Small quarries and ore mines need a stationary jaw crusher as the first machine after the face. It must reduce blasted rock to a size that a belt can carry. The sites are dusty, outdoors and far from a workshop, and the crusher runs ten hours a day. Two people with hand tools change the product size and the wearing parts. There is no hydraulic or air supply. All greasing must be done from one place.

The owner provides motor, belts, guards, hopper and foundation. The crusher arrives ready to lift and must stand on a flat floor until it is installed.

Steel sometimes gets into the feed. It must not ruin the main parts.

The maker is a heavy fabricator with a jobbing foundry. The foundry doesn't pour manganese steel, and the shop can't mill inside a welded frame.

| Item | Target or limit |
|---|---|
| Largest lump | 320 mm |
| Rock strength | up to 250 MPa |
| Closed outlet, tooth tip to root | adjustable at least from 50 to 90 mm |
| Output | at least 15 t/h at 50 mm, 30 t/h at 90 mm |
| Setting change | two people, one hour |
| Existing feed chute | 550 mm wide |
| Existing motor | 30 kW, 980 rpm; pulley 280 mm datum diameter, eight SPC grooves |
| Existing anchors | six M30: two rows 884 mm apart, pitch 475 mm |
| Size as delivered | 2000 wide, 2200 long, 2000 mm high |
| Mass | 7500 kg |
| Site hoist for wearing parts | 500 kg |
| Steel in the feed | working again within one shift |
| Yearly volume | 60 |
| Works cost | EUR 45 000 |

## Design

## What one bite asks

A 320 mm lump wants a mouth about 1.2 times as deep, so I set 400 mm from tooth tip to root. The chamber is 600 wide, which takes the 550 chute.

The motor's 280 pulley and a 1000 mm crusher pulley, 990 at the belts' datum, give 980 × 280 / 990 = 277 rpm. I work with 275. At 30 kW the shaft then carries about 1000 N m, and each turn has 30 000 / 4.58 = 6.5 kJ to spend.

I take 600 kN as the peak bite, square to the moving plate at its middle. It is an estimate, and every stress below rests on it.

## One toggle, because of the length

A double-toggle crusher rubs its plates less, but it needs a second toggle and a pitman behind the jaw. At the same slope another 330 mm toggle adds 330 × cos 30° = 286 mm, which with the pitman takes this machine from 1916 mm to past the 2200 limit. I hang the jaw directly on the eccentric shaft and guide its foot with one toggle.

The eccentric's throw is 12 mm. The toggle rises rearward at up to 31 degrees and turns the head's 24 mm of travel into about 16 mm at the outlet. The plates stand 19 to 24 degrees apart over all settings and the whole stroke. Gripping the rock then asks a friction of tan 12° = 0.21.

## Where 600 kN goes

The bite acts 735 mm below the eccentric and the toggle's lever is 746, so the toggle carries 600 × 735 / 746 = 591 kN. At a rise of 30 degrees that is 512 kN rearward and 296 upward on its abutment. What remains on the shaft is about 500 kN, nearly all downward, or 250 on each frame bearing.

At the shaft's neck fillet, 113 mm from the bearing's middle, the bending is 250 000 × 113 / (π × 150³ / 32) = 85 MPa. The shaft is 42CrMo4, turned on two axes, with ground R10 fillets.

Spherical roller bearings suit a shaft that bends: 180 x 380 in the jaw, 170 x 360 in the frame. Labyrinths keep the grit out without rubbing lips. Four hoses lead to the bearings from one block of nipples at the rear.

## A frame that needs no milling inside

One cast frame would need a very large pattern and mould for 60 machines a year. I weld the frame from plate and flat bar, and cast only the bearing saddles. The side walls are 32 mm S355. The front wall is 51 mm, backed by four ribs 197 deep. Each side wall has a 110 mm sight hole beside the jaw's toggle seat. An arm could reach the moving jaw through it, so a steel cover closes it, held by three M12 screws.

The rear beam has a 76 mm web that bears on the milled front edges of two plates 204 apart. The toggle's thrust presses this joint shut instead of pulling on its welds. Over the shims' 380 mm width, less the 54 mm screw hole, the web bends at 512 000 × 204 / 8 / (326 × 76.2² / 6) = 41 MPa.

Faces that must be milled are finished before welding. The guides stay as rolled and are welded round a dummy block. Only the saddles are milled and bored after stress relief, and the jack's thread is tapped then.

## A fuse that also does a job

Steel in the feed needs a way out. A hydraulic relief would need a supply that the site lacks. Shear pins would add a joint that works at every stroke. The toggle already carries the whole thrust, so I make it the fuse.

It is a straight GJL-300 casting, 54 thick, with a neck of 464 x 28 milled 13 mm off the line of thrust. At 600 kN the neck sees 7.8 kN m of bending and 46 MPa of direct compression, which leaves about 82 MPa of tension on its underside. Rolling of the ends shifts the thrust, and each millimetre of shift adds 10 MPa. I estimate up to 126 in all, where the iron endures about 130. So thin a margin between estimates doesn't show that the neck lasts. I estimate that it snaps at 300 MPa: at 600 × 300 / 126 = 1430 kN with the most shift, and at 600 × 300 / 82 = 2200 kN with none. The halves drop out, and a new toggle goes in from below.

## Changing the outlet by hand

Toggles of several lengths would mean a stock of castings and a strip-down for each change. Instead the rear toggle seat sits in a cast block that slides before the beam, packed with up to eight 6.35 mm shims. Each shim moves the outlet by about 7.5 mm, so the range is 42 to 102.

An M42 screw jacks the block forward against about 6.7 kN. That asks roughly 6700 × 0.2 × 0.042 = 56 N m, a light pull on a spanner. The screw is then backed off, and the shims alone carry the crushing force. Two gusseted clamp plates hold the block down against the toggle's lift. With plain fillets their welds would lie close to their fatigue limit, by estimate, and if they cracked, the block could break loose upward. So plates and gussets are bevelled and welded through, which costs welding hours. The model shows the beads, not the grooves under them.

Greased by hand, the jack screw would break the rule of one place. Its point therefore turns in a socket of graphite-plugged bronze, which runs dry. A fifth hose from the nipple block feeds the thread's bush, which stands 40 mm proud of the rear plate to take the fitting.

## Plates that wear out

Manganese steel would be the first choice for the jaw plates, but the foundry doesn't pour it. I cast them in 42CrMo4 and harden them to 45 HRC. Both jaw plates turn end for end when their lower teeth are worn.

The fixed plate has no bolts in its face. Two cheek plates, pressed down by disc-spring packs at 37 kN each, wedge it against the front wall, and a key stops it from climbing. The moving plate is held by a wedge and three bolts with their nuts behind the jaw.

## Two wheels from one pattern

The pulley alone would slow too much: its rim holds about 17 kJ, and giving up 6.5 costs 21% of its speed. With a flywheel on the other end, the rims hold 40 kJ and lose about 8%. Both wheels are the same grey-iron casting. The web left whole on one side balances the eccentric, and the pulley only gains its grooves.

## Making and assembling it

Swing jaw, saddles, caps and block are steel castings. Bearing covers, seal rings and wheels are iron. The ribs and flanges outside the walls are sawn from flat bar, and plates are cut to profile. Bearings, adapter sleeves, keys, disc springs, hose fittings and fasteners are bought.

The frame is welded, relieved, bored and painted, then set on four 150 mm stands, because the jaw's foot hangs about 75 below the sole. The block and its gear go in. The jaw is built up on its shaft, complete with bearings, its jaw plate and the toggle tied into its seat, and lowered into the open saddles. The caps close them. Return rod and spring follow, then the other chamber plates, wheels, sight covers and grease lines.

## Check against the brief

- **Lump 320 mm:** met; the mouth is about 355 at its narrowest, between the fixed teeth's tips and the clamp wedge.
- **Rock of 250 MPa:** to be tested, since the bite force is an estimate.
- **Outlet 50 to 90:** met, 42 to 102.
- **Output:** to be tested. Rock falls 16 / tan 20° = 44 mm a stroke; a half-full chamber at 1.6 t/m³ gives about 20 t/h at 50 and 34 at 90.
- **Setting change in an hour:** to be tested.
- **Chute, motor, anchors:** met; 600 between the cheeks, eight SPC grooves, 33 mm holes on the given pattern.
- **Size:** met; 1735 of 2000 wide over the end screws, 1916 of 2200 long with no shims in, 1775 of 2000 high.
- **Mass:** met, about 6500 kg of 7500.
- **Standing and lifting:** standing met, lifting not shown; the stands keep the jaw's foot about 75 mm off the floor. Four hooks take the slings; their welds are still to be worked out.
- **Ten hours a day:** not shown; the toggle's neck may tire, as told below, and bearing life at 250 kN each must be worked out from the catalogue.
- **Hoist:** met; the heaviest wearing plate is about 340 kg of 500.
- **Wearing parts by hand:** to be tested; the wedge bolts' 450 N m asks 450 N on a 1 m bar.
- **Steel in the feed:** missed, since the swing jaw's coves may yield when the toggle snaps. The toggle is still to be tested, by breaking one of each melt on a press and by timing a change.
- **Greasing from one place:** met; one nipple block feeds the four main bearings and the jack screw's thread, and the screw's socket runs dry.
- **Cost:** not costed; that must be done against EUR 45 000 before release. The plate frame, sawn bar and shared wheel casting serve it.

There are weak spots, and all stay open. The jaw plates don't work-harden and are less tough than manganese steel. Their wear and cracking must be tried in the hardest rock, and the buyer asked if bought manganese plates are allowed. When the toggle snaps, the swing jaw's coves may yield slightly and must be searched for cracks. They need more metal, as much as a stress sum at 2200 kN asks; the mass limit leaves 1000 kg for it, but the return spring must be checked against the heavier jaw. A full 600 kN right at the outlet would put 950 kN on the toggle and 130 MPa in its neck, or 126 × 950 / 600 = 200 with the most shift, which is more than the iron endures. The neck must be thickened to suit, and the coves worked out for the higher breaking load.

The model below doesn't have the stronger coves or the thicker neck yet. They hold up its release.

design.py (build123d, millimetres) builds the pieces and their assembly, and ends with product, the parts list, where each made piece names the folder of its shop programs. Its other words: bodies: what moves as one, the first standing still; joins: how the copies of a body hold; joints: a tree, each at 0 in the pose drawn; after: joints that move first; loose: taken away before the rest moves; stops: copies that meet at the end of a range; loops: pins that close a linkage; couples: gears, screws, belts and cables; springs: their two ends; order: each copy with the way it comes from, and how far; show: about six seconds of the product at work; comes_out: pulls right out; along: threaded on before the wire is fixed; beside: lies by the product; yearly: how many are made in a year; spec: the ratings, loads, sizes and flows of such a product; turn: leaves its place by turning; drives: what moves each axis; tools: tool points with their payload; harnesses: wires and cables with their ends, holds and runs, cut to length. Part 1 of 4:

FILE: design.py
"""Single-toggle jaw crusher, 400 x 600, with a welded frame, on its shipping stands.

x runs along the shaft toward the pulley, y from the front of the frame to its rear.
Heights are counted from the frame's sole. Motor, belts, guards and starter belong to the site."""
from functools import cache
from math import cos, radians, sin, tan

from build123d import *


# Stock plate
T6, T10, T13, T16, T19, T25, T32, T38, T51, T76 = 6.35, 9.53, 12.7, 15.88, 19.05, 25.4, 31.75, 38.1, 50.8, 76.2

# Castings: draft outside and in pockets, machining stock, and the radius of edges and roots
DRAFT, POCKET_DRAFT, STOCK, CAST_R, EDGE_R = 1.2, 3, 5, 6, 4

# Metric fasteners by thread: ISO 4017 heads, ISO 4032 nuts, ISO 7089 washers, ISO 273 holes
PITCH = {8: 1.25, 12: 1.75, 16: 2, 20: 2.5, 24: 3, 42: 4.5}
FLATS = {8: 13, 12: 18, 16: 24, 20: 30, 24: 36, 42: 65}
HEAD_H = {8: 5.3, 12: 7.5, 16: 10, 20: 12.5}
NUT_H = {20: 18, 24: 21.5, 42: 34}
LOCKING_NUT_H = {20: 24, 24: 28.7}  # ISO 7040
WASHER_D = {16: 30, 20: 37, 24: 44}
WASHER_T = {16: 3, 20: 3, 24: 4}
CLEAR = {8: 9, 12: 13.5, 16: 17.5, 20: 22, 24: 26, 42: 48}
LOCK_WASHER = {8: (14.8, 2), 12: (21.1, 2.5), 16: (27.4, 3.5)}  # DIN 127 B
SOCKET = {8: (4, 4.7), 16: (8, 6.3)}  # ISO 4026
WIDE_WASHER_D, WIDE_WASHER_T = 60, 4  # ISO 7093, M20
TAPPED = {8: 14, 12: 22, 16: 30}  # depth of thread under a screw
RUN_ON = 6  # thread beyond a stud's end

# Threads and screw lengths
CAP_STUD_D, DRAW_D, WEDGE_BOLT_D, STAND_STUD_D, CLAMP_STUD_D = 24, 24, 24, 20, 20
COVER_SCREW_D, COVER_SCREW_L, END_SCREW_L = 16, 45, 50  # bearing covers and the shaft's end plates
BASE_SCREW_D, BASE_SCREW_L = 16, 55
KEEPER_SCREW_D, KEEPER_SCREW_L, STOP_SCREW_L = 12, 35, 30
GREASE_SCREW_D, GREASE_SCREW_L = 8, 20
APRON_SCREW_D, APRON_SCREW_L, RING_SCREW_D, RING_SCREW_L = 8, 20, 8, 12
CHEEK_SCREW_D, CHEEK_SCREW_L, CHEEK_SCREW_IN, CHEEK_SCREW_THREAD = 20, 220, 25, 65  # DIN 939
FORCING_D = 12  # screws in these holes push a cover off, or an eye bolt lifts it

# Side walls and their ribs
FRAME_L, FRAME_H, TOP_L, KNEE_Z = 1670, 1045, 1535, 520
WALL_IN, RIB_W = 340, 139.7
WALL_OUT = WALL_IN + T32
RIB_OUT = WALL_OUT + RIB_W
SETBACK = 5
WELD_LEG, HEAVY_WELD_LEG, WELD_ROOM = 10, 18, 6  # what lies in a welded corner is bevelled by WELD_ROOM more than the leg
HOOK_WELD_LEG, SADDLE_WELD_L = 4, 75  # the sealing run on a hook's outer face; the run along a saddle's flat
SIDE_RIB_Z, SIDE_RIB_END = 582, 1650
SLANT_Y, SLANT = 486, 20
UPRIGHT_Y = 1215
BOX_Z = 520
PRY_HOLE_AT, PRY_HOLE = (528, 952), (135, 80)
SIGHT_AT, SIGHT_D = (820, 145), 110
SIGHT_COVER_D, SIGHT_PCD, SIGHT_SCREWS = 180, 145, 3
ANCHOR_X, ANCHOR_PITCH, ANCHOR_D = 442, 475, 33  # clearance for M30 anchors
HOOK_H, HOOK_HEEL, HOOK_TIP_H, HOOK_TIP_W, HOOK_THROAT, HOOK_R = 170, 48, 82, 24, (86, -50), 16

# Front wall
FRONT_Y, FRONT_TOP, FRONT_BOTTOM = 202, 980, SETBACK
FRONT_RIBS, FRONT_RIB_PITCH = 4, 302
BED_Y = FRONT_Y + T51
LEDGE_W = 76.2  # carries the fixed plate; set from the wall's keyway by a gauge

# Stands
STAND_H, DISC_D, POST_D, POST_WALL, STAND_HEAD_D, STAND_STUD_L = 150, 340, 82.55, T6, 130, 85
VENT_D = 12

# Shaft axis and frame bearing housings
AXIS_Y, AXIS_Z = 1035, 1125
HOUSING_R, HOUSING_IN, HOUSING_OUT = 260, 325, 525
HOUSING_X, HOUSING_HALF = (HOUSING_IN + HOUSING_OUT) / 2, (HOUSING_OUT - HOUSING_IN) / 2
EAR_Y, EAR_H, EAR_SPOT_D = 315, 87, 48
SADDLE_R, SADDLE_FLATS = 278, (220, 270, 315)  # flats for the slanting rib, the wall and the upright rib
CAP_STUD_X, CAP_STUD_Y, CAP_STUD_L, CAP_STUD_IN = 45, 285, 200, 40
CAP_LUG_D, CAP_LUG_HOLE, CAP_LUG_T, CAP_LUG_Z = 84, 44, 30, 302
LIP_W, LIP_D, GREASE_ROOM_D = 28, 207, 325  # inner wall of the housing
DOWEL_D, DOWEL_L, DOWEL_ROOM = 16, 40, 20.5

# Eccentric shaft
THROW, THROW_ANGLE = 12, 230
BODY_D, JOURNAL_D, NECK_D = 212, 180, 150
SHOULDER_X, JOURNAL_X, SHAFT_X = 120, 312, 831
SHRINK, SLIP, RING_SHRINK, SHAFT_FILLET = 0.06, 0.03, 0.05, 10
WHEEL_SEAT_D, WHEEL_TAPER, WHEEL_PRESS = 149, 1 / 10, 0.04  # at the hub's inner face; drawn up by its end screws, the taper alone carries 9 kN m
KEY_W, KEY_H, KEY_L, KEY_IN_SHAFT, KEY_IN_HUB, KEY_X = 36, 20, 200, 12, 8.4, 712  # DIN 6885 A

# Bearings and seals
JAW_BRG_D, JAW_BRG_W, JAW_BRG_X = 380, 126, 200  # ISO 15, 22336; clearance C3 allows for the shrink fit, the heat and the clamp wedge's squeeze on the barrel
MAIN_BRG_BORE, MAIN_BRG_D, MAIN_BRG_W = 170, 360, 120  # ISO 15, 22334 K, taper 1:12
SLEEVE_L, SLEEVE_PITCH, LOCK_NUT_D, LOCK_NUT_W, TAB_D, TAB_T = 154, 3, 220, 29, 232, 2.5  # ISO 2982: H2334, KM34, MB34
RACE_T, ROLLER_PLAY = 28, 0.08
JAW_BRG_IN, JAW_BRG_OUT = JAW_BRG_X - JAW_BRG_W / 2, JAW_BRG_X + JAW_BRG_W / 2
MAIN_BRG_IN, MAIN_BRG_OUT = HOUSING_X - MAIN_BRG_W / 2, HOUSING_X + MAIN_BRG_W / 2
GASKET_T, SHAFT_END_PLAY, SHOULDER_PLAY = 0.5, 1, 0.3
JAW_END_PLAY = 0.3  # measured with the covers tight, and set to 0.2 to 0.4 by the choice of gasket card; each bearing has about 1 more in itself
HOUSING_BORES = (MAIN_BRG_D, HOUSING_OUT - MAIN_BRG_IN + SHOULDER_PLAY), (GREASE_ROOM_D, 2 * HOUSING_HALF - LIP_W), (LIP_D, 2 * HOUSING_HALF)
COVER_T, SPIGOT_WALL, SPIGOT_PLAY = 20, 20, 0.1
JAW_COVER_PCD, JAW_COVER_SCREWS = 440, 8
MAIN_COVER_D, MAIN_COVER_PCD, MAIN_COVER_SCREWS = 470, 420, 6
JAW_SEAL_D, OUTER_SEAL_D = 220, 180
SEAL_GAP, SEAL_END_GAP, TONGUE_W, TONGUE_H, TONGUE_STEP, SEAL_FLANGE_T, SEAL_FLANGE_W = 1, 2, 6, 8, 16, 12, 50
SPACER_D, SPACER_L, SPACER_CHAMFER = LIP_D - 2 * SEAL_GAP, MAIN_BRG_IN - JOURNAL_X, 1
SPACER_RECESS_D, SPACER_RECESS_L = 186, 8  # room for the adapter sleeve, so that the bearing seats on the ring
COLLAR_D, SPACER_GROOVE_W = 238, TONGUE_W + 2 * SEAL_END_GAP
LIP_TONGUES = [HOUSING_IN + LIP_W - TONGUE_W - k * TONGUE_STEP for k in (1, 0)]  # the inner faces of the housing's two tongues
LIP_GROOVES = [(COLLAR_D + 2 * SEAL_GAP, x - HOUSING_X, TONGUE_STEP - TONGUE_W) for x in LIP_TONGUES]
SPACER_GROOVES = [x - SEAL_END_GAP - JOURNAL_X for x in LIP_TONGUES]
FILLET_ROOM, LEAD_IN, RING_GAP = SHAFT_FILLET + 0.5, 3, 3
JAW_MOUTH_D = JAW_BRG_D + 0.5  # starts a bearing square in the barrel
RING_SCREW_X, RING_SCREW_ANGLES, PULLER_D, PULLER_SCREWS = 572, (180, 270), 8, 4

# Wheels
WHEEL_D, WHEEL_W, RIM_T, WEB_T, WEB_FILLET = 1000, 250, 45, 56, 20
HUB_D, HUB_IN, HUB_L = 250, 590, 245
HUB_OUT = HUB_IN + HUB_L
WINDOW_OUT_R, WINDOW_APEX, WINDOW_APEX_R, WINDOW_HALF, WINDOW_CORNER, WINDOW_EDGE = 405, 62, 135, 35, 80, 10
GROOVES, GROOVE_PITCH, GROOVE_ANGLE, GROOVE_DATUM_W, GROOVE_DATUM, GROOVE_H = 8, 25.5, 38, 19, 4.8, 24  # ISO 4183, SPC
END_PLATE_D, END_PLATE_PCD, END_SCREWS = 205, 92, 3

# Swing jaw: u is square to its face and points rearward, v runs up its face, both from the eccentric
NIP = 20
BARREL_R, JAW_X, JAW_SIDE = 250, 272, 269
NOSE = (-224, -186)
SEAT_U, SLAB_T, TOE_V, LIP_H = -125, 50, -1255, 55
JAW_RIB_T, RIB_TOP, RIB_KNEE = 60, (150, -370), (110, -830)
NOSE_BLEND, NUT_PAD, NUT_SPOT_D = 188, (140, -40), 46
BARREL_RUN_OUT = ((400, -130), (215, -165, 40), (70, -275, 200))
CROSS_RIB_V, CROSS_RIB_T, CROSS_RIB_U, POCKET_R, RIB_FILLET = -620, 44, -10, 25, 20
HEEL_U, HEEL_R, HOLLOW_V = -40, 60, -1150
EYE_AT, EYE_D, EYE_HOLE, EYE_T, EYE_SHANK = (-30, 282), 210, 84, 54, 75
WEDGE_SLOPE, WEDGE_U, WEDGE_DRAW, WEDGE_RELIEF, WEDGE_STOCK = 7, -228, 15, 36, 4
WEDGE_BOLT_AT, WEDGE_BOLT_X, WEDGE_GRIP, WEDGE_BOLT_L, WEDGE_THREAD = (-203, -232), 236, 385, 480, 120  # tightened to 450 N m
SQUARE_HEAD, SQUARE_HEAD_H, WEDGE_SLOT_W, WEDGE_HOLE = 36, 15, 42, 28

# Jaw plates and cheek plates
FEED_W = 600
PLATE_T, TOOTH_H, TOOTH_PITCH, TOOTH_LAND, TEETH = 95, 25, 53, 11, 11
PLATE_PARTING = 24
FIXED_L, FIXED_W, FIXED_LIP_W, FIXED_LIP_T = 920, 592, 674, 32
FIXED_BOTTOM, FIXED_LIP_R = FRONT_TOP - FIXED_L, 3
MOVING_L, MOVING_W, MOVING_V, DOVETAIL, DOVETAIL_R = 940, 590, -735, 15, 4
BACK_POCKET, BACK_POCKET_H, BACK_POCKET_PITCH, BACK_POCKETS, BACK_QUARTERS = (100, 96), 20, (130, 140), (2, 3), (300, 480)
EYE_BOLT_D, EYE_BOLT_Z, EYE_PLUG_L = 16, 42, 25  # a lifting eye screws into either end, over the centre of mass; the hole that lies open is plugged
KEYWAY_W = KEY_W + 0.5
PLATE_KEYWAY, FIXED_KEYWAY = (KEY_L + 80, KEYWAY_W), (KEY_L + KEYWAY_W - KEY_W, KEYWAY_W)
LINER_BEVEL = WELD_LEG + WELD_ROOM
CHEEK_T = WALL_IN - FEED_W / 2
CHEEK_Y, CHEEK_W, CHEEK_TOP, CHEEK_FRONT_R, CHEEK_REAR_R = BED_Y + FIXED_LIP_T, 420, 1166, 85, 25
CHEEK_HEAD_T = 28
CHEEK_KNEE, CHEEK_BOTTOM, CHEEK_RAMP, CHEEK_TOE_R, CHEEK_KNEE_R = 730, 70, (905, 965), 15, 40
GRIP_Y, GRIP_Z, GRIP_W, GRIP_H = 490, 1100, 150, 63
CHEEK_WEDGE_L, CHEEK_WEDGE_W, CHEEK_WEDGE_AT, CHEEK_RUN_OUT = 560, T51, 80, 10
CHEEK_EAR_Z, CHEEK_EAR_L, CHEEK_EAR_H, CHEEK_EAR_R, CHEEK_EAR_HOLE, CHEEK_SCREW_AT, CHEEK_PAD_L = 755, 66, 52, 10, 24, 42, 44  # beside the moving plate
CHEEK_LUG_W, CHEEK_LUG_T, CHEEK_LUG_H, CHEEK_SCREW_OFF, CHEEK_DRAW = 44.45, 41.275, 70, 21, 25
CHEEK_NOTCH = LEDGE_W - FIXED_LIP_T + LINER_BEVEL, FIXED_BOTTOM + CHEEK_DRAW + LINER_BEVEL - CHEEK_BOTTOM  # clears the ledge and its welds over the whole draw
PACK_D, PACK_BORE, PACK_DISC_T, PACK_CONE, PACK_NESTED, PACK_NESTS = 40, 20.4, 2.5, 0.95, 4, 10  # disc springs to DIN 2093
PACK_FREE, PACK_SQUEEZE = PACK_NESTS * (PACK_NESTED * PACK_DISC_T + PACK_CONE), 7  # 37 kN as fitted, and still 27 once the cheek has sunk by 2
PACK_L = PACK_FREE - PACK_SQUEEZE

# Toggle
TOGGLE_AT, TOGGLE_L, TOGGLE_RISE = (138, -996), 330, 30
SEAT_L, SEAT_W, SEAT_T, SEAT_SETBACK, SEAT_CHAMFER, SEAT_DOWEL_HOLE = 470, 100, 50, 15, 5, 16.5
TOGGLE_R, SEAT_R = 30, 50  # the hard ends roll dry in the wider grooves, which asks a friction of 0.12
TOGGLE_END_T, TOGGLE_FLANK, TOGGLE_PARTING, TOGGLE_SIDE_PLAY, TOGGLE_STOCK = 54, 45, 23, 3, 4  # its sides stay as cast
TOGGLE_NECK_T, TOGGLE_HOLLOW_R = 28, 250
TOGGLE_W, GROOVE_AT = SEAT_L - 2 * TOGGLE_SIDE_PLAY, SEAT_R - TOGGLE_R - SLIP
STOP_W, STOP_H, STOP_R, STOP_TONGUE_W, STOP_TOP, STOP_SCREW_Y, STOP_SCREW_Z = 76, 30, 6, 36, 15, 24, -47
BOSS_W, BOSS_T = 190, 125
BOSS_WALL, BOSS_WALL_H, BOSS_ROOT_R = 35, 100, 30  # the jaw's ribs end in a wall of its whole width, which sweeps into the toggle boss
APRON_T, APRON_AT, APRON_PITCH, APRON_SCREWS = 4, 50, 140, 4
KEEPER_AT, KEEPER_SCREW_AT, KEEPER_PITCH, KEEPER_SCREWS = 65, 72, 190, 3

# Rear beam and setting gear
BEAM_Y, BEAM_Z, BEAM_GAP = 1335, 293, 204
BEAM_FLOOR, BEAM_TOP = BEAM_Z - BEAM_GAP / 2, BEAM_Z + BEAM_GAP / 2 + T32
BEAM_WEB_T, BEAM_SKIRT = T76, 20  # the web reaches below the lower plate, to take its fillet
BEAM_EDGE = BEAM_Y + BEAM_WEB_T
WAY_T = T32  # ledges and clamp plates stay as rolled, and are welded in round a dummy block
REAR_PLATE = (460, 224)
BUSH_D, BUSH_PROUD, BUSH_FLANGE_D, BUSH_FLANGE_T = 82, 40, 100, 25
BUSH_PORT_AT = 24  # the grease port's distance from the rear plate
JACK_D, JACK_L, JACK_TIP_D, JACK_TIP_L, JACK_TIP_EDGE, JACK_CHAMFER = 42, 618, 32, 32, 1, 3
JACK_NECK_D, JACK_NECK_AT, JACK_NECK_L = 23, 14, 12
T_SLOT_THROAT, T_SLOT_LIP, T_SLOT_W, T_SLOT_DEPTH = 64, 12, 96, 23
FORK_W, FORK_SLOT_W, FORK_TOP, FORK_HOOK_D = T_SLOT_W - 1, JACK_NECK_D + 2, 78, 14
CUP_D, CUP_T, CUP_BORE, CUP_DEPTH, CUP_LEAD_IN, CUP_PRESS = 60, 28, 32.2, 14, 2, 0.08
DRAW_X, DRAW_L, DRAW_IN = 207, 560, 40
WEB_HOLES = {-DRAW_X: 36, 0: 54, DRAW_X: 36}  # for draw rods and jack screw
SHIMS, MOST_SHIMS = 3, 8  # none give a closed setting of 102, eight of 42
SHIM_ROOM = 5  # the block goes so much further, to let the last shim drop in
SHIM_W, SHIM_R, SHIM_GRIP, SHIM_GRIP_Z, SHIM_LIFT = 380, 5, (90, 26), 96, 260
HAND_WELL_W, HAND_WELL_H, HAND_WELL_DEPTH = 112, 75, 45  # in the block's back, before the shims' hand slots
SPARE_ROWS, SPARE_PITCH = {420: 2, 810: 3}, 230  # as delivered, the five shims that aren't in use lie under the frame
CLAMP_Y, CLAMP_Z, CLAMP_W = 1050, BEAM_TOP - 10, 140
BLOCK_Y, BLOCK_X, BLOCK_LIFT = BEAM_Y - SHIMS * T6, 337, 1
BLOCK_TOP, BLOCK_SOLE = CLAMP_Z - BEAM_Z, BEAM_FLOOR + BLOCK_LIFT - BEAM_Z
BLOCK_BROW_Y, BLOCK_BROW, BLOCK_PAD_Y = 1170, 15, 1100
BLOCK_TOE, BLOCK_PARTING, BLOCK_STOCK = -125, -100, 3
BLOCK_POCKETS, BLOCK_POCKET_H, BLOCK_POCKET_DEPTH = ((120, 90), (272, 58)), 116, 80
CLAMP_STUD_X, CLAMP_STUD_Y, CLAMP_STUD_L, CLAMP_STUD_IN = 250, 1172, 130, 28
TRAVEL = MOST_SHIMS * T6 + SHIM_ROOM
CLAMP_SLOT_AT = WALL_IN - CLAMP_STUD_X, CLAMP_STUD_Y - CLAMP_Y + SHIMS * T6 + (CLEAR[CLAMP_STUD_D] - CLAMP_STUD_D - TRAVEL) / 2  # its front end stops the block
GUSSET_Y, GUSSET_W, GUSSET_H, GUSSET_TOP, GUSSET_TOE, GUSSET_SNIPE, GUSSET_PITCH = 1070, 115, 172, 42, 20, 20, 165
SLIDE_Y, SLIDE_W = 1150, 180
TUBE_Y, TUBE_Z, TUBE_D, TUBE_WALL = 1440, 945, 88.9, T6

# Tension rod
ROD_AT, ROD_RISE, ROD_D, ROD_L, ROD_THREAD, ROD_CHAMFER = (190, -1160), 7.5, 24, 1020, 480, 2
PIN_D, PIN_L, LUG_R, LUG_T, LUG_GAP, ROD_EYE_R, ROD_EYE_L = 20, 110, 35, 22, 27, 30, 60
ROD_BUSH_BORE, ROD_BUSH_D, ROD_BUSH_L, ROD_BUSH_PRESS = 30, 35, 25, 0.06  # ISO 2795
PIVOT_SLEEVE_D, PIVOT_SLEEVE_L, PIVOT_SLEEVE_EDGE = ROD_BUSH_BORE - 2 * SLIP, LUG_GAP - 2 * SLIP, 0.5
LUG_L, LUG_ANGLE, LUG_SLOT_L, LUG_SLOT_TOP, PIN_HOLE, PIN_SPOT_D = 76, 160, 100, 60, 20.5, 76
BRACKET_AT, BRACKET_HOLE, BRACKET_W, BRACKET_UNDER, BRACKET_R = 345, 66, 180, 66, 50
BASE_L, BASE_W, BASE_SCREW_X, BASE_SCREW_Y, BRACE_X, BRACE_H = 155, 279.4, 112, (-32, -95), 64, 165
SPRING_D, SPRING_WIRE, SPRING_COILS, SPRING_L, SPRING_FREE = 100, 16, 9, 268, 300  # 3.2 to 7 kN over stroke and settings, always 1.5 times what the jaw's inertia asks
SPRING_SEAT_D, SPRING_SEAT_T, SPRING_SEAT_BORE, SPRING_PILOT_D, SPRING_PILOT_L = 112, 12, 36, 64, 16
SPRING_SPIGOT_D, SPRING_SPIGOT_L, ROD_HOLE = BRACKET_HOLE - 2, 10, 25

# Grease lines, M10 x 1
GREASE_BLOCK, GREASE_Z = (120, 76.2, T38), 922
GREASE_PAD, GREASE_SCREW_X, GREASE_SCREW_DROP = (130, 90), 14, 28
PORT_D, PORT_PITCH, PORT_DEPTH, PORT_SPACING, NIPPLE_X, NIPPLE_DEPTH, DUCT_D = 10, 1, 12, 38, 38, 8, 6
OUTLET_Z, INLET_DUCT_D = 16, 5
OUTLET_DUCT_L, INLET_DUCT_L = GREASE_BLOCK[0] / 2 - NIPPLE_X + INLET_DUCT_D, T38 - OUTLET_Z
HOSE_D, HOSE_BORE, HOSE_END_L, NIPPLE_BORE = 11, 4, 40, 2
ADAPTER_THREAD, NIPPLE_THREAD, PLUG_THREAD = 8, 5.5, 12
UNION_D, UNION_PITCH, UNION_THREAD, UNION_AT = 14, 1.5, 8, 17  # ISO 8434-1, 8 L
CAP_PORT_ANGLE, JAW_PORT_ANGLE, PLUG_ANGLE, SPOT = 30, 28, 13, 2  # rearward from the crown
PLUG_D, PLUG_PITCH, PLUG_DEPTH, PORT_SPOT_D = 16, 1.5, 16, 24


def polar(length, angle, start=(0, 0)):
    return start[0] + length * cos(radians(angle)), start[1] + length * sin(radians(angle))


def slope(run, angle):
    return run * tan(radians(angle))


def slant_y(z):
    """The front face of the slanting rib at a height."""
    return SLANT_Y + slope(z - T25, SLANT)


def taper_r(x):
    """The radius of a wheel's bore, x from the shaft's middle."""
    return (WHEEL_SEAT_D - (x - HUB_IN) * WHEEL_TAPER) / 2


def reach(start, angle, flat):
    """How far a line from start, about the shaft's axis, runs to the saddle's flat that faces that way."""
    normal = polar(1, flat)
    return (SADDLE_R - normal[0] * start[0] - normal[1] * start[1]) / cos(radians(flat - angle))


SHELF_Z = FRAME_H - T32 - AXIS_Z
SHELF_Y = EAR_Y + slope(SHELF_Z - STOCK, DRAFT)
SLANT_W = T25 / cos(radians(SLANT))
SLANT_MITRE, UPRIGHT_MITRE = 270 - SLANT - SADDLE_FLATS[0], 270 - SADDLE_FLATS[2]
MOVING_TOP, MOVING_BOTTOM = MOVING_V + MOVING_L / 2, MOVING_V - MOVING_L / 2
WALL_KEY_AT = 0, (FRONT_BOTTOM - FIXED_BOTTOM) / 2  # behind the fixed plate's middle
SPRING_AT = BRACKET_AT + T25 + SPRING_SEAT_T
KEY_FLOOR, KEY_ROOF = taper_r(KEY_X) - KEY_IN_SHAFT, taper_r(KEY_X) + KEY_IN_HUB

# Places in the machine
SOLE = Pos(0, 0, STAND_H)
AXIS = SOLE * Pos(0, AXIS_Y, AXIS_Z)
JAW = AXIS * Pos(0, *polar(THROW, THROW_ANGLE)) * Rot(-NIP, 0, 0)
SEAT_IN_JAW = Pos(0, *TOGGLE_AT) * Rot(NIP + TOGGLE_RISE - 90, 0, 0)  # z runs along the toggle
BOLT_IN_JAW = Pos(0, *WEDGE_BOLT_AT) * Rot(90 - WEDGE_SLOPE, 0, 0)  # z points out of the wedge
JAW_SEAT = JAW * SEAT_IN_JAW
BLOCK_SEAT = JAW_SEAT * Pos(0, 0, TOGGLE_L) * Rot(180, 0, 0)
BLOCK = SOLE * Pos(0, BLOCK_Y, BEAM_Z)
SEAT_IN_BLOCK = BLOCK.inverse() * BLOCK_SEAT
ROD = Pos((JAW * Pos(0, *ROD_AT)).position) * Rot(ROD_RISE - 90, 0, 0)  # z runs along the rod
BRACKET = ROD * Pos(0, 0, BRACKET_AT + T25)
BRACKET_RISE = (BLOCK.position.Z + BLOCK_SOLE - T25 - BRACKET.position.Z) / cos(radians(ROD_RISE))
BRACKET_ROOT = Pos((BRACKET * Pos(0, -BRACKET_RISE, 0)).position) * Plane.YZ.location
BASE = BRACKET_ROOT * Pos(0, 0, -BASE_W / 2)
REARWARD = Rot(-90, 0, 0)
GREASE = SOLE * Pos(0, TUBE_Y + TUBE_D / 2 + T10, GREASE_Z) * REARWARD
CHEEK_EDGE = Pos(CHEEK_W, CHEEK_KNEE - CHEEK_BOTTOM) * Rot(0, 0, -NIP)  # y runs up the left plate's slanting edge
SCREW_IN_CHEEK = Pos(CHEEK_W + CHEEK_SCREW_AT, CHEEK_EAR_Z + CHEEK_EAR_H - CHEEK_BOTTOM, CHEEK_SCREW_OFF) * REARWARD
SCREW_IN_LUG = Pos(CHEEK_LUG_H / 2, 0, CHEEK_SCREW_OFF) * Rot(0, 90, 0)
FIXED_PLATE = SOLE * Pos(0, BED_Y, FRONT_TOP - FIXED_L / 2) * REARWARD
PORT_IN_CAP = Rot(-CAP_PORT_ANGLE, 0, 0) * Pos(0, 0, HOUSING_R - SPOT)
PORT_IN_JAW = Rot(-JAW_PORT_ANGLE, 0, 0) * Pos(0, 0, BARREL_R - SPOT)
PLUG_IN_JAW = Rot(-PLUG_ANGLE, 0, 0) * Pos(0, 0, BARREL_R - SPOT)
PORT_IN_BUSH = Pos(0, SPOT - BUSH_D / 2, T32 + BUSH_PORT_AT) * Rot(90, 0, 0)
SIDES = (1, -1)
WEDGE_HOLES = [Pos(k * WEDGE_BOLT_X, 0, 0) for k in (-1, 0, 1)]
NUTS_IN_JAW = [BOLT_IN_JAW * hole * Pos(0, 0, -WEDGE_GRIP) * Rot(180, 0, 0) for hole in WEDGE_HOLES]
PIN_ENDS = [Pos(s * (LUG_GAP / 2 + LUG_T), *ROD_AT) * Rot(0, s * 90, 0) for s in SIDES]
JAW_PORTS = [Pos(s * JAW_BRG_X, 0, 0) * PORT_IN_JAW for s in SIDES]
KEEPER_HOLES = [((k - (KEEPER_SCREWS - 1) / 2) * KEEPER_PITCH, s * KEEPER_SCREW_AT) for s in SIDES for k in range(KEEPER_SCREWS)]
SEAT_ENDS = [Plane((s * SEAT_L / 2, 0, 0), x_dir=(0, s, 0), z_dir=(s, 0, 0)).location for s in SIDES]
APRON_HOLES = [((k - (APRON_SCREWS - 1) / 2) * APRON_PITCH, 0) for k in range(APRON_SCREWS)]
APRON_IN_KEEPER = Pos(0, APRON_AT - KEEPER_AT, T13)
FIXED_EYES = [Rot(0, 0, angle) * Pos(0, FIXED_L / 2, EYE_BOLT_Z) * REARWARD for angle in (180, 0)]
MOVING_EYES = [Rot(0, 0, angle) * Pos(0, MOVING_L / 2 - slope(EYE_BOLT_Z, DOVETAIL), EYE_BOLT_Z) * Rot(DOVETAIL - 90, 0, 0) for angle in (0, 180)]
PULLER_HOLES = [Pos(*polar((JOURNAL_D + JAW_SEAL_D) / 4, k * 360 / PULLER_SCREWS), JOURNAL_X - JAW_BRG_OUT) for k in range(PULLER_SCREWS)]
STOP_SCREWS = [(s * STOP_SCREW_Y, STOP_SCREW_Z) for s in SIDES]
STOP_HOLES = [end * Pos(*at) for end in SEAT_ENDS for at in STOP_SCREWS]
CAP_STUDS = [(a * CAP_STUD_X, b * CAP_STUD_Y) for a in SIDES for b in SIDES]
CAP_DOWELS = [Pos(0, s * CAP_STUD_Y) for s in SIDES]
JAW_COVER_HOLES = [polar(JAW_COVER_PCD / 2, (k + 0.5) * 360 / JAW_COVER_SCREWS) for k in range(JAW_COVER_SCREWS)]
MAIN_COVER_HOLES = [polar(MAIN_COVER_PCD / 2, (k + 0.5) * 360 / MAIN_COVER_SCREWS) for k in range(MAIN_COVER_SCREWS)]
END_HOLES = [polar(END_PLATE_PCD / 2, (k + 0.5) * 360 / END_SCREWS) for k in range(END_SCREWS)]
SIGHT = SOLE * Pos(0, *SIGHT_AT)
SIGHT_HOLES = [polar(SIGHT_PCD / 2, (k + 0.5) * 360 / SIGHT_SCREWS) for k in range(SIGHT_SCREWS)]
CUP_IN_BLOCK = Pos(0, -T_SLOT_DEPTH, 0) * REARWARD
DRAW_HOLES = [Pos(s * DRAW_X, 0, 0) * REARWARD for s in SIDES]
CLAMP_HOLES = [Pos(s * CLAMP_STUD_X, CLAMP_STUD_Y - BLOCK_Y, BLOCK_TOP) for s in SIDES]
SOLE_HOLES = [Pos(s * BASE_SCREW_X, y, BLOCK_SOLE) * Rot(180, 0, 0) for s in SIDES for y in BASE_SCREW_Y]
BASE_HOLES = [BASE.inverse() * BLOCK * hole * Pos(0, 0, T25) for hole in SOLE_HOLES]
ANCHOR_HOLES = [(k * ANCHOR_PITCH, WALL_OUT + RIB_W / 2 - ANCHOR_X) for k in (-1, 0, 1)]
GREASE_SCREWS = [(s * GREASE_SCREW_X, GREASE_SCREW_DROP) for s in SIDES]
OUTLETS = [Pos(s * GREASE_BLOCK[0] / 2, row * PORT_SPACING / 2, OUTLET_Z) * Rot(0, s * 90, 0) for row in SIDES for s in SIDES]
INLETS = [Pos(s * NIPPLE_X, row * PORT_SPACING / 2, T38) for row in SIDES for s in SIDES]
OUTLETS += [Pos(0, GREASE_BLOCK[1] / 2, OUTLET_Z) * REARWARD]  # down to the jack screw's bush
INLETS += [Pos(0, GREASE_BLOCK[1] / 2 - GREASE_BLOCK[0] / 2 + NIPPLE_X, T38)]

# Covers: outside, bearing's outside, spigot's length, seal ring's hub
JAW_COVER = 2 * BARREL_R, JAW_BRG_D, JAW_X + GASKET_T - JAW_BRG_OUT - JAW_END_PLAY / 2, JAW_SEAL_D
FRAME_COVER = MAIN_COVER_D, MAIN_BRG_D, HOUSING_OUT + GASKET_T - MAIN_BRG_OUT - SHAFT_END_PLAY / 2, OUTER_SEAL_D
# Seal rings: bore, hub, length, and where the cover's face lies along them
JAW_COVER_OUT, FRAME_COVER_OUT, OUTER_SEAL_X = JAW_X + GASKET_T + COVER_T, HOUSING_OUT + GASKET_T + COVER_T, MAIN_BRG_IN + SLEEVE_L + RING_GAP
JAW_SEAL = JOURNAL_D + SHRINK - RING_SHRINK, JAW_SEAL_D, JOURNAL_X - JAW_BRG_OUT, JAW_COVER_OUT - JAW_BRG_OUT
OUTER_SEAL = NECK_D + SPIGOT_PLAY, OUTER_SEAL_D, HUB_IN - RING_GAP - OUTER_SEAL_X, FRAME_COVER_OUT - OUTER_SEAL_X
RING_SCREWS = [Rot(0, 0, angle) * Pos(OUTER_SEAL_D / 2, 0, RING_SCREW_X - OUTER_SEAL_X) * Rot(0, 90, 0) for angle in RING_SCREW_ANGLES]
RING_SCREW_REACH = (OUTER_SEAL_D - NECK_D + SLIP) / 2

UP = (Align.CENTER, Align.CENTER, Align.MIN)
DOWN = (Align.CENTER, Align.CENTER, Align.MAX)
CORNER = (Align.MIN, Align.MIN)


# Features and families of pieces

def outward(side, x):
    """A place on the shaft's line, x from the middle, whose z points away from the middle."""
    return Plane((side * x, 0, 0), x_dir=(0, 1, 0), z_dir=(side, 0, 0)).location


def side_view(place, y=0, z=0):
    point = (place * Pos(0, y, z)).position
    return point.Y, point.Z


def corners(sketch, *points):
    return [sketch.vertices().sort_by_distance((*point, 0))[0] for point in points]


def outline(*points):
    """A polygon; a third number rounds that corner."""
    with BuildSketch() as sketch:
        with BuildLine():
            Polyline(*[point[:2] for point in points], close=True)
        make_face()
        for point in points:
            if len(point) == 3:
                fillet(corners(sketch, point[:2]), point[2])
    return sketch.sketch


def across(sketch, x0, x1, mode=Mode.ADD):
    """Extrudes a side view from x0 to x1."""
    return extrude(Plane.YZ.offset(x0) * sketch, x1 - x0, dir=(1, 0, 0), mode=mode)


def turn(*points, mode=Mode.ADD):
    """Revolves a half section (radius, z) about z."""
    return revolve(Plane.XZ * outline(*points), Axis.Z, mode=mode)


def drafted(sketch, up, down, angle=DRAFT, mode=Mode.ADD):
    """Extrudes a sketch on the parting to both sides, with draft; a hole takes a negative angle."""
    for amount in filter(None, (up, -down)):
        extrude(sketch, amount, taper=angle, mode=mode)


def between_flanks(x0, x1, plane):
    """Trims a casting to two flanks with draft both ways; in plane, x runs along the parting."""
    high = FEED_W / 2
    lean = slope(high, DRAFT)
    section = outline((x0, 0), (x0 + lean, -high), (x1 - lean, -high), (x1, 0), (x1 - lean, high), (x0 + lean, high))
    extrude(plane * section, 2 * high, both=True, mode=Mode.INTERSECT)


def drill(places, d, depth):
    with Locations(*places):
        Cylinder(d / 2, depth, align=DOWN, mode=Mode.SUBTRACT)


def tap(places, d, depth=None, pitch=None):
    depth, pitch = depth or TAPPED[d], pitch or PITCH[d]
    drill(places, d, depth)
    drill(places, round(d - pitch, 1), depth + 3 * pitch)


def duct(places, d, depth):
    """A blind hole that ends in the drill's point."""
    drill(places, d, depth)
    with Locations(*places), Locations((0, 0, -depth)):
        Cone(0, d / 2, 0.3 * d, align=DOWN, mode=Mode.SUBTRACT)


def spot_face(places, d):
    with Locations(*places):
        Cylinder(d / 2, 3 * SPOT, align=UP, mode=Mode.SUBTRACT)


def weld_relief(corner, ways, leg=WELD_LEG):
    """What is milled off an edge that lies in a welded corner; ways are the signs of the two ways out of that corner."""
    (u, v), (a, b), size = corner, ways, leg + WELD_ROOM + STOCK
    return [(u - a * STOCK, v - b * STOCK), (u + a * size, v - b * STOCK), (u - a * STOCK, v + b * size)]


def hexagon(flats, height):
    """A hexagon on z = 0 with both faces chamfered at 30 degrees."""
    corner = flats / 2 / cos(radians(30))
    edge = slope(corner + 1 - flats / 2, 30)
    with BuildPart() as part:
        with BuildSketch():
            RegularPolygon(corner, 6)
        extrude(amount=height)
        turn((0, 0), (flats / 2 - 0.2, 0), (corner + 1, edge), (corner + 1, height - edge), (flats / 2 - 0.2, height), (0, height), mode=Mode.INTERSECT)
    return part.part


def plate(length, width, thickness, holes=()):
    """A rectangle about its middle; holes are (x, y, diameter)."""
    with BuildPart() as part:
        Box(length, width, thickness, align=UP)
        for x, y, d in holes:
            drill([(x, y, thickness)], d, thickness)
    return part.part


def disc(d, thickness, bore=0, holes=(), hole_d=0):
    with BuildPart() as part:
        Cylinder(d / 2, thickness, align=UP)
        if bore:
            Hole(bore / 2)
        if holes:
            with Locations(*holes):
                Hole(hole_d / 2)
    return part.part


def cut_plate(thickness, *points):
    with BuildPart() as part:
        extrude(outline(*points), thickness, dir=(0, 0, 1))
    return part.part


def rib(length, thickness, start=0, end=0):
    """Flat bar along x, with its ends mitred across the thickness."""
    return cut_plate(RIB_W, (0, 0), (length, 0), (length + slope(thickness, end), thickness), (slope(thickness, start), thickness))


# Frame

def saddle_outline():
    """The saddle from the side, about the shaft's axis; the side wall and the box cover are cut out to it."""
    front, sole, rear = SADDLE_FLATS
    necks = [(reach((0, SHELF_Z), 0, flat), SHELF_Z, 20) for flat in (front, rear)]
    heels = [(reach(polar(SADDLE_R, sole), 0, flat), -SADDLE_R, 60) for flat in (front, rear)]
    return outline((-EAR_Y, STOCK), (-SHELF_Y, SHELF_Z, 8), necks[0], *heels, necks[1], (SHELF_Y, SHELF_Z, 8), (EAR_Y, STOCK))


def make_side_wall():
    with BuildPart() as part:
        with BuildSketch():
            add(outline((0, 0), (FRAME_L, 0), (FRAME_L, KNEE_Z), (TOP_L, FRAME_H), (0, FRAME_H)))
            with Locations((AXIS_Y, AXIS_Z)):
                add(saddle_outline(), mode=Mode.SUBTRACT)
            with Locations(PRY_HOLE_AT):  # a bar goes in here to free the cheek plate
                RectangleRounded(*PRY_HOLE, 6, mode=Mode.SUBTRACT)
            with Locations(SIGHT_AT):  # the jaw's toggle seat is seen and blown out through it, at rest
                Circle(SIGHT_D / 2, mode=Mode.SUBTRACT)
        extrude(amount=T32)
        tap([(SIGHT_AT[0] + y, SIGHT_AT[1] + z, T32) for y, z in SIGHT_HOLES], KEEPER_SCREW_D, T32)  # right through, so that both walls are alike
    return part.part


def make_sight_cover():
    """Keeps arms away from the moving jaw"""
    return disc(SIGHT_COVER_D, T6, holes=SIGHT_HOLES, hole_d=CLEAR[KEEPER_SCREW_D])


def make_front_wall():
    """About its middle; y points down."""
    with BuildPart() as part:
        add(plate(2 * WALL_IN, FRONT_TOP - FRONT_BOTTOM, T51))
        with BuildSketch(Plane.XY.offset(T51)):  # seat of the fixed plate's key
            with Locations(WALL_KEY_AT):
                SlotOverall(KEY_L, KEY_W)
        extrude(amount=-KEY_IN_SHAFT, mode=Mode.SUBTRACT)
    return part.part


def make_front_rib():
    return plate(2 * WALL_IN, FRONT_Y - SETBACK, T32)


def make_plate_ledge():
    return plate(2 * WALL_IN, LEDGE_W, T38)


def make_foot_flange():
    return plate(FRAME_L, RIB_W, T25, [(*at, ANCHOR_D) for at in ANCHOR_HOLES])


def make_front_top_flange():
    return rib(AXIS_Y - SHELF_Y, T32, end=-DRAFT)


def make_rear_top_flange():
    return rib(TOP_L - AXIS_Y - SHELF_Y, T32, start=DRAFT)


def make_front_side_rib():
    return rib(slant_y(SIDE_RIB_Z - T32) - SETBACK, T32, end=SLANT)


def make_rear_side_rib():
    return rib(SIDE_RIB_END - UPRIGHT_Y - T25, T32)


def make_slant_rib():
    return rib(reach((SLANT_Y + SLANT_W - AXIS_Y, T25 - AXIS_Z), 90 - SLANT, SADDLE_FLATS[0]), T25, -SLANT, SLANT_MITRE)


def make_upright_rib():
    return rib(reach((UPRIGHT_Y + T25 - AXIS_Y, T25 - AXIS_Z), 90, SADDLE_FLATS[2]), T25, end=UPRIGHT_MITRE)


def make_box_cover():
    """The origin is on the shaft's axis."""
    low, high = ((slant_y(z) + SLANT_W - AXIS_Y, z - AXIS_Z) for z in (BOX_Z, FRAME_H))
    with BuildPart() as part:
        with BuildSketch():
            add(outline(low, (UPRIGHT_Y - AXIS_Y, low[1]), (UPRIGHT_Y - AXIS_Y, high[1]), high))
            add(saddle_outline(), mode=Mode.SUBTRACT)
        extrude(amount=T16)
    return part.part


def make_lifting_hook():
    inner, crown, outer = (polar(HOOK_R, angle, HOOK_THROAT) for angle in (170, 90, 20))
    with BuildPart() as part:
        with BuildSketch():
            with BuildLine():
                Polyline(outer, (RIB_W - HOOK_TIP_W, -HOOK_TIP_H), (RIB_W, -HOOK_TIP_H), (RIB_W, 0), (0, 0), (0, -HOOK_H), (HOOK_HEEL, -HOOK_H), inner)
                ThreePointArc(inner, crown, outer)
            make_face()
        extrude(amount=T25)
    return part.part


def make_cheek_wedge():
    """Lies on the wall with z = 0; its undercut edge draws the cheek plate against the wall"""
    undercut = slope(T32, DOVETAIL)
    with BuildPart() as part:
        across(outline((0, 0), (CHEEK_WEDGE_W - undercut, 0), (CHEEK_WEDGE_W - undercut, T32), (-undercut, T32)), -CHEEK_WEDGE_L / 2, CHEEK_WEDGE_L / 2)
    return part.part


def make_cheek_lug():
    """Lies on the wall with z = 0, under the cheek plate's ear; the stud is run tight into it"""
    with BuildPart() as part:
        add(plate(CHEEK_LUG_H, CHEEK_LUG_W, CHEEK_LUG_T))
        tap([SCREW_IN_LUG], CHEEK_SCREW_D, CHEEK_SCREW_IN + RUN_ON)
    return part.part


def make_beam_plate():
    """Its front edge is milled, and drawn tight against the web for welding."""
    return plate(2 * WALL_IN, FRAME_L - BEAM_EDGE, T32)


def web_bevel():
    """The groove for the flush weld between the web and the upper plate, from the side"""
    return weld_relief((BEAM_Z - BEAM_TOP, BEAM_WEB_T), (1, -1), HEAVY_WELD_LEG - WELD_ROOM)


def make_beam_web():
    """About the jack screw; y points down. The shims bear on it, and it bears on the edges of both beam plates"""
    with BuildPart() as part:
        add(cut_plate(BEAM_WEB_T, *ring_section(-WALL_IN, WALL_IN, BEAM_Z - BEAM_TOP, BEAM_TOP - BEAM_Z + BEAM_SKIRT)))
        for x, d in WEB_HOLES.items():
            drill([(x, 0, BEAM_WEB_T)], d, BEAM_WEB_T)
        across(outline(*web_bevel()), -WALL_IN, WALL_IN, Mode.SUBTRACT)
    return part.part


def make_rear_plate():
    return plate(*REAR_PLATE, T32, [(0, 0, BUSH_D + 1)] + [(s * DRAW_X, 0, CLEAR[DRAW_D]) for s in SIDES])


def make_jack_bush():
    r, top = JACK_D / 2, T32 + BUSH_PROUD
    with BuildPart() as part:
        turn((r, -BUSH_FLANGE_T), (BUSH_FLANGE_D / 2, -BUSH_FLANGE_T), (BUSH_FLANGE_D / 2, 0), (BUSH_D / 2, 0), (BUSH_D / 2, top - JACK_CHAMFER), (BUSH_D / 2 - JACK_CHAMFER, top), (r, top))
        spot_face([PORT_IN_BUSH], PORT_SPOT_D)
        tap([PORT_IN_BUSH], PORT_D, PORT_DEPTH, PORT_PITCH)
        drill([PORT_IN_BUSH], DUCT_D, BUSH_D / 2)
    return part.part


def make_slide_ledge():
    return plate(SLIDE_W, BEAM_Y - SLIDE_Y, WAY_T)


def make_left_clamp_plate():
    """Holds the block down against the toggle's thrust; x runs from the wall inward."""
    with BuildPart() as part:
        with BuildSketch():
            Rectangle(CLAMP_W, BEAM_Y - CLAMP_Y, align=CORNER)
            with Locations(CLAMP_SLOT_AT):
                SlotCenterToCenter(TRAVEL, CLEAR[CLAMP_STUD_D], rotation=90, mode=Mode.SUBTRACT)
        extrude(amount=WAY_T)
    return part.part


def make_right_clamp_plate():
    with BuildPart() as part:
        mirror(make_left_clamp_plate(), Plane.YZ)
    return part.part


def make_clamp_gusset():
    return cut_plate(T25, (GUSSET_SNIPE, 0), (GUSSET_W, 0), (GUSSET_W, GUSSET_TOE), (GUSSET_TOP, GUSSET_H, GUSSET_TOE), (0, GUSSET_H), (0, GUSSET_SNIPE))


def make_cross_tube():
    return disc(TUBE_D, 2 * WALL_IN, TUBE_D - 2 * TUBE_WALL)


def make_grease_pad():
    return plate(*GREASE_PAD, T10, [(*at, CLEAR[GREASE_SCREW_D]) for at in GREASE_SCREWS])


def between_sides(x0, x1, way):
    """Trims half a housing to two sides with draft from the joint; way is 1 for the cap and -1 for the saddle."""
    lean = slope(EAR_Y + STOCK, DRAFT)
    extrude(Plane.XZ * outline((x0, -way * STOCK), (x1, -way * STOCK), (x1 - lean, way * EAR_Y), (x0 + lean, way * EAR_Y)), 2 * EAR_Y, both=True, mode=Mode.INTERSECT)


def housing_core():
    """The bore as cast"""
    (seat, shoulder), (room, wall), (lip, _) = ((d / 2 - STOCK, HOUSING_HALF - depth + STOCK) for d, depth in HOUSING_BORES)
    end = 2 * HOUSING_HALF
    with BuildPart() as part:
        revolve(outline((-end, 0), (-end, lip), (wall + slope(room - lip, POCKET_DRAFT), lip, CAST_R), (wall, room, CAST_R),
                        (shoulder + slope(seat - room, POCKET_DRAFT), room, EDGE_R), (shoulder, seat, CAST_R), (end, seat), (end, 0)), Axis.X)
    return part.part


def housing_casting(ears, way):
    """Half a ring blended into its ears, with stock on the joint; the core forms the outer face and the bore, both with stock."""
    with BuildPart() as ring:
        Cylinder(HOUSING_R, 4 * HOUSING_HALF, rotation=(0, way * 90, 0))
        between_sides(-HOUSING_HALF, HOUSING_HALF + 3 * STOCK, way)
        fillet(ring.faces().filter_by(GeomType.PLANE).sort_by(Axis.X)[0].edges().filter_by(GeomType.LINE, reverse=True), CAST_R)
    with BuildPart() as part:
        add(ring.part)
        add(ears)
        fillet([e for e in new_edges(ring.part, ears, combined=part.part) if way * e.center().Z > 0], CAST_R)
        split(bisect_by=Plane.YZ.offset(HOUSING_HALF + STOCK), keep=Keep.BOTTOM)
        add(housing_core(), mode=Mode.SUBTRACT)
    return part.part


def bore_housing(way):
    """Saddle and cap are milled at the joint, then faced and bored together"""
    split(bisect_by=Plane.XY, keep=Keep.TOP if way > 0 else Keep.BOTTOM)
    split(bisect_by=Plane.YZ.offset(HOUSING_HALF), keep=Keep.BOTTOM)
    for d, depth in HOUSING_BORES:
        drill([outward(1, HOUSING_HALF)], d, depth)
    for d, x, width in LIP_GROOVES:  # they leave the two tongues of the inner labyrinth
        drill([outward(1, x)], d, width)
    tap([outward(1, HOUSING_HALF) * Pos(*at) for at in MAIN_COVER_HOLES if way * at[1] > 0], COVER_SCREW_D)


def saddle_casting():
    with BuildPart() as body:
        across(saddle_outline(), -HOUSING_HALF, HOUSING_HALF)
        between_sides(WALL_IN - HOUSING_X, RIB_OUT - HOUSING_X, -1)
        fillet([e for e in body.edges() if abs(e.center().X) > HOUSING_HALF / 2 and e.center().Z < 0], CAST_R)
    return housing_casting(body.part, -1)


@cache
def make_right_saddle():
    with BuildPart() as part:
        add(saddle_casting())
        bore_housing(-1)
        tap(CAP_STUDS, CAP_STUD_D, CAP_STUD_IN + RUN_ON)
        drill(CAP_DOWELS, DOWEL_D, DOWEL_L / 2)
    return part.part


def make_left_saddle():
    with BuildPart() as part:
        mirror(make_right_saddle(), Plane.YZ)
    return part.part


def lifting_lug(d, hole, thickness, shank, edge):
    """A cast eye about z with rounded edges; its shank points to -y."""
    with BuildPart() as part:
        with BuildSketch():
            with BuildLine():
                bow = ThreePointArc((d / 2, 0), (0, d / 2), (-d / 2, 0))
                Polyline(bow @ 1, (-d / 2, -shank), (d / 2, -shank), bow @ 0)
            make_face()
            Circle(hole / 2, mode=Mode.SUBTRACT)
        extrude(amount=thickness / 2, both=True)
        fillet([e for face in part.faces().filter_by(Axis.Z) for e in face.edges() if e.center().Y > 1 - shank], edge)
    return part.part

def cap_casting():
    with BuildPart() as ears:
        with BuildSketch(Pos((WALL_IN + RIB_OUT) / 2 - HOUSING_X, 0, -STOCK)):
            Rectangle(RIB_OUT - WALL_IN, 2 * EAR_Y)
        extrude(amount=STOCK + EAR_H + SPOT, taper=DRAFT)
        fillet(ears.edges().filter_by_position(Axis.Z, 0, EAR_Y), EDGE_R)
    body = housing_casting(ears.part, 1)
    lug = Pos(0, 0, CAP_LUG_Z) * Plane.YZ.location * lifting_lug(CAP_LUG_D, CAP_LUG_HOLE, CAP_LUG_T, CAP_LUG_D, 8)
    with BuildPart() as part:
        add([body, lug])
        fillet(new_edges(body, lug, combined=part.part), CAST_R)
    return part.part


@cache
def make_right_cap():
    with BuildPart() as part:
        add(cap_casting())
        bore_housing(1)
        spot_face([(*at, EAR_H) for at in CAP_STUDS], EAR_SPOT_D)
        drill([(*at, EAR_H) for at in CAP_STUDS], CLEAR[CAP_STUD_D], EAR_H)
        drill([at * Rot(180, 0, 0) for at in CAP_DOWELS], DOWEL_D, DOWEL_ROOM)
        spot_face([PORT_IN_CAP], PORT_SPOT_D)
        tap([PORT_IN_CAP], PORT_D, PORT_DEPTH, PORT_PITCH)
        drill([PORT_IN_CAP], DUCT_D, HOUSING_R - MAIN_BRG_D / 2)
    return part.part


def make_left_cap():
    with BuildPart() as part:
        mirror(make_right_cap(), Plane.YZ)
    return part.part


def make_stand_disc():
    return disc(DISC_D, T10, VENT_D)  # the hole vents the post


def make_stand_post():
    return disc(POST_D, STAND_H - T10 - T25, POST_D - 2 * POST_WALL)


def make_stand_head():
    return disc(STAND_HEAD_D, T25, STAND_STUD_D)  # tapped for the stud


# The frame's weld beads

def bead(*path, leg=WELD_LEG, climb=RIB_W):
    """A fillet along the feet of plates that stand on a wall at z = 0, on the left of the path; another climbs each corner."""
    def leg_toward(start, end):
        return (Vector(end) - Vector(start)).normalized() * leg

    with BuildPart() as part:
        with BuildLine():
            Polyline(*path)
        with BuildSketch(Plane(path[0], x_dir=leg_toward(*path[:2]).rotate(Axis.Z, 90), z_dir=leg_toward(*path[:2]))):
            Polygon((0, 0), (leg, 0), (0, leg), align=None)
        sweep(transition=Transition.RIGHT)
        for before, corner, after in zip(path, path[1:], path[2:]):
            toes = [Vector(corner) + leg_toward(corner, end) for end in (after, before)]
            add(cut_plate(climb, corner, *[(toe.X, toe.Y) for toe in toes]))
    return part.part


def bay_bead(height, **sizes):
    """All round a bay between the side walls, about its middle."""
    return bead((-WALL_IN, 0), *ring_section(-WALL_IN, WALL_IN, -height / 2, height / 2), (-WALL_IN, 0), **sizes)


def make_front_bay_weld():
    return bay_bead(FRONT_RIB_PITCH - T32, climb=FRONT_Y - SETBACK)


def make_beam_box_weld():
    return bay_bead(BEAM_GAP, leg=HEAVY_WELD_LEG, climb=FRAME_L - BEAM_EDGE)


def make_rear_plate_welds():
    """Along its top and bottom, and round the jack bush."""
    (x, y), r, leg = (size / 2 for size in REAR_PLATE), BUSH_D / 2, WELD_LEG
    with BuildPart() as part:
        add([bead((-s * x, s * y), (s * x, s * y)) for s in SIDES])
        turn((r, T32), (r + leg, T32), (r, T32 + leg))
    return part.part


@cache
def make_right_rib_welds():
    """On the wall's outer face, from the side."""
    shelf, under, rear = FRAME_H - T32, SIDE_RIB_Z - T32, UPRIGHT_Y + T25
    tops = [polar(reach((y - AXIS_Y, T25 - AXIS_Z), angle, flat), angle, (y, T25)) for y, angle, flat in ((SLANT_Y, 90 - SLANT, SADDLE_FLATS[0]), (rear, 90, SADDLE_FLATS[2]))]
    with BuildPart() as part:
        add(bead((SETBACK, SIDE_RIB_Z), (slant_y(SIDE_RIB_Z), SIDE_RIB_Z), tops[0], polar(SADDLE_WELD_L, SADDLE_FLATS[0] - 90, tops[0])))
        add(bead((0, T25), (SLANT_Y, T25), (slant_y(under), under), (SETBACK, under)))
        add(bead((slant_y(BOX_Z) + SLANT_W, BOX_Z), (SLANT_Y + SLANT_W, T25), (UPRIGHT_Y, T25), (UPRIGHT_Y, BOX_Z)))
        add(bead((SIDE_RIB_END, under), (rear, under), (rear, T25), (FRAME_L, T25)))
        add(bead(polar(SADDLE_WELD_L, SADDLE_FLATS[2] + 90, tops[1]), tops[1], (rear, SIDE_RIB_Z), (SIDE_RIB_END, SIDE_RIB_Z)))
        # top flanges and hooks
        add(bead((AXIS_Y - SHELF_Y, shelf), (SETBACK + T25, shelf), (SETBACK + T25, shelf - HOOK_H)))
        add(bead((TOP_L - T25, shelf - HOOK_H), (TOP_L - T25, shelf), (AXIS_Y + SHELF_Y, shelf)))
        add(bead((SETBACK, shelf - HOOK_H), (SETBACK, shelf), (0, shelf), leg=HOOK_WELD_LEG))
        add(bead((TOP_L, shelf), (TOP_L, shelf - HOOK_H), leg=HOOK_WELD_LEG))
    return part.part


def make_left_rib_welds():
    with BuildPart() as part:
        mirror(make_right_rib_welds(), Plane.XY)
    return part.part


def inside_both_walls(*beads):
    """Beads drawn from the side, set on the inner faces of both walls."""
    with BuildPart() as part:
        with Locations(Plane.YZ.offset(-WALL_IN)):
            add(beads)
        mirror(about=Plane.YZ)
    return part.part
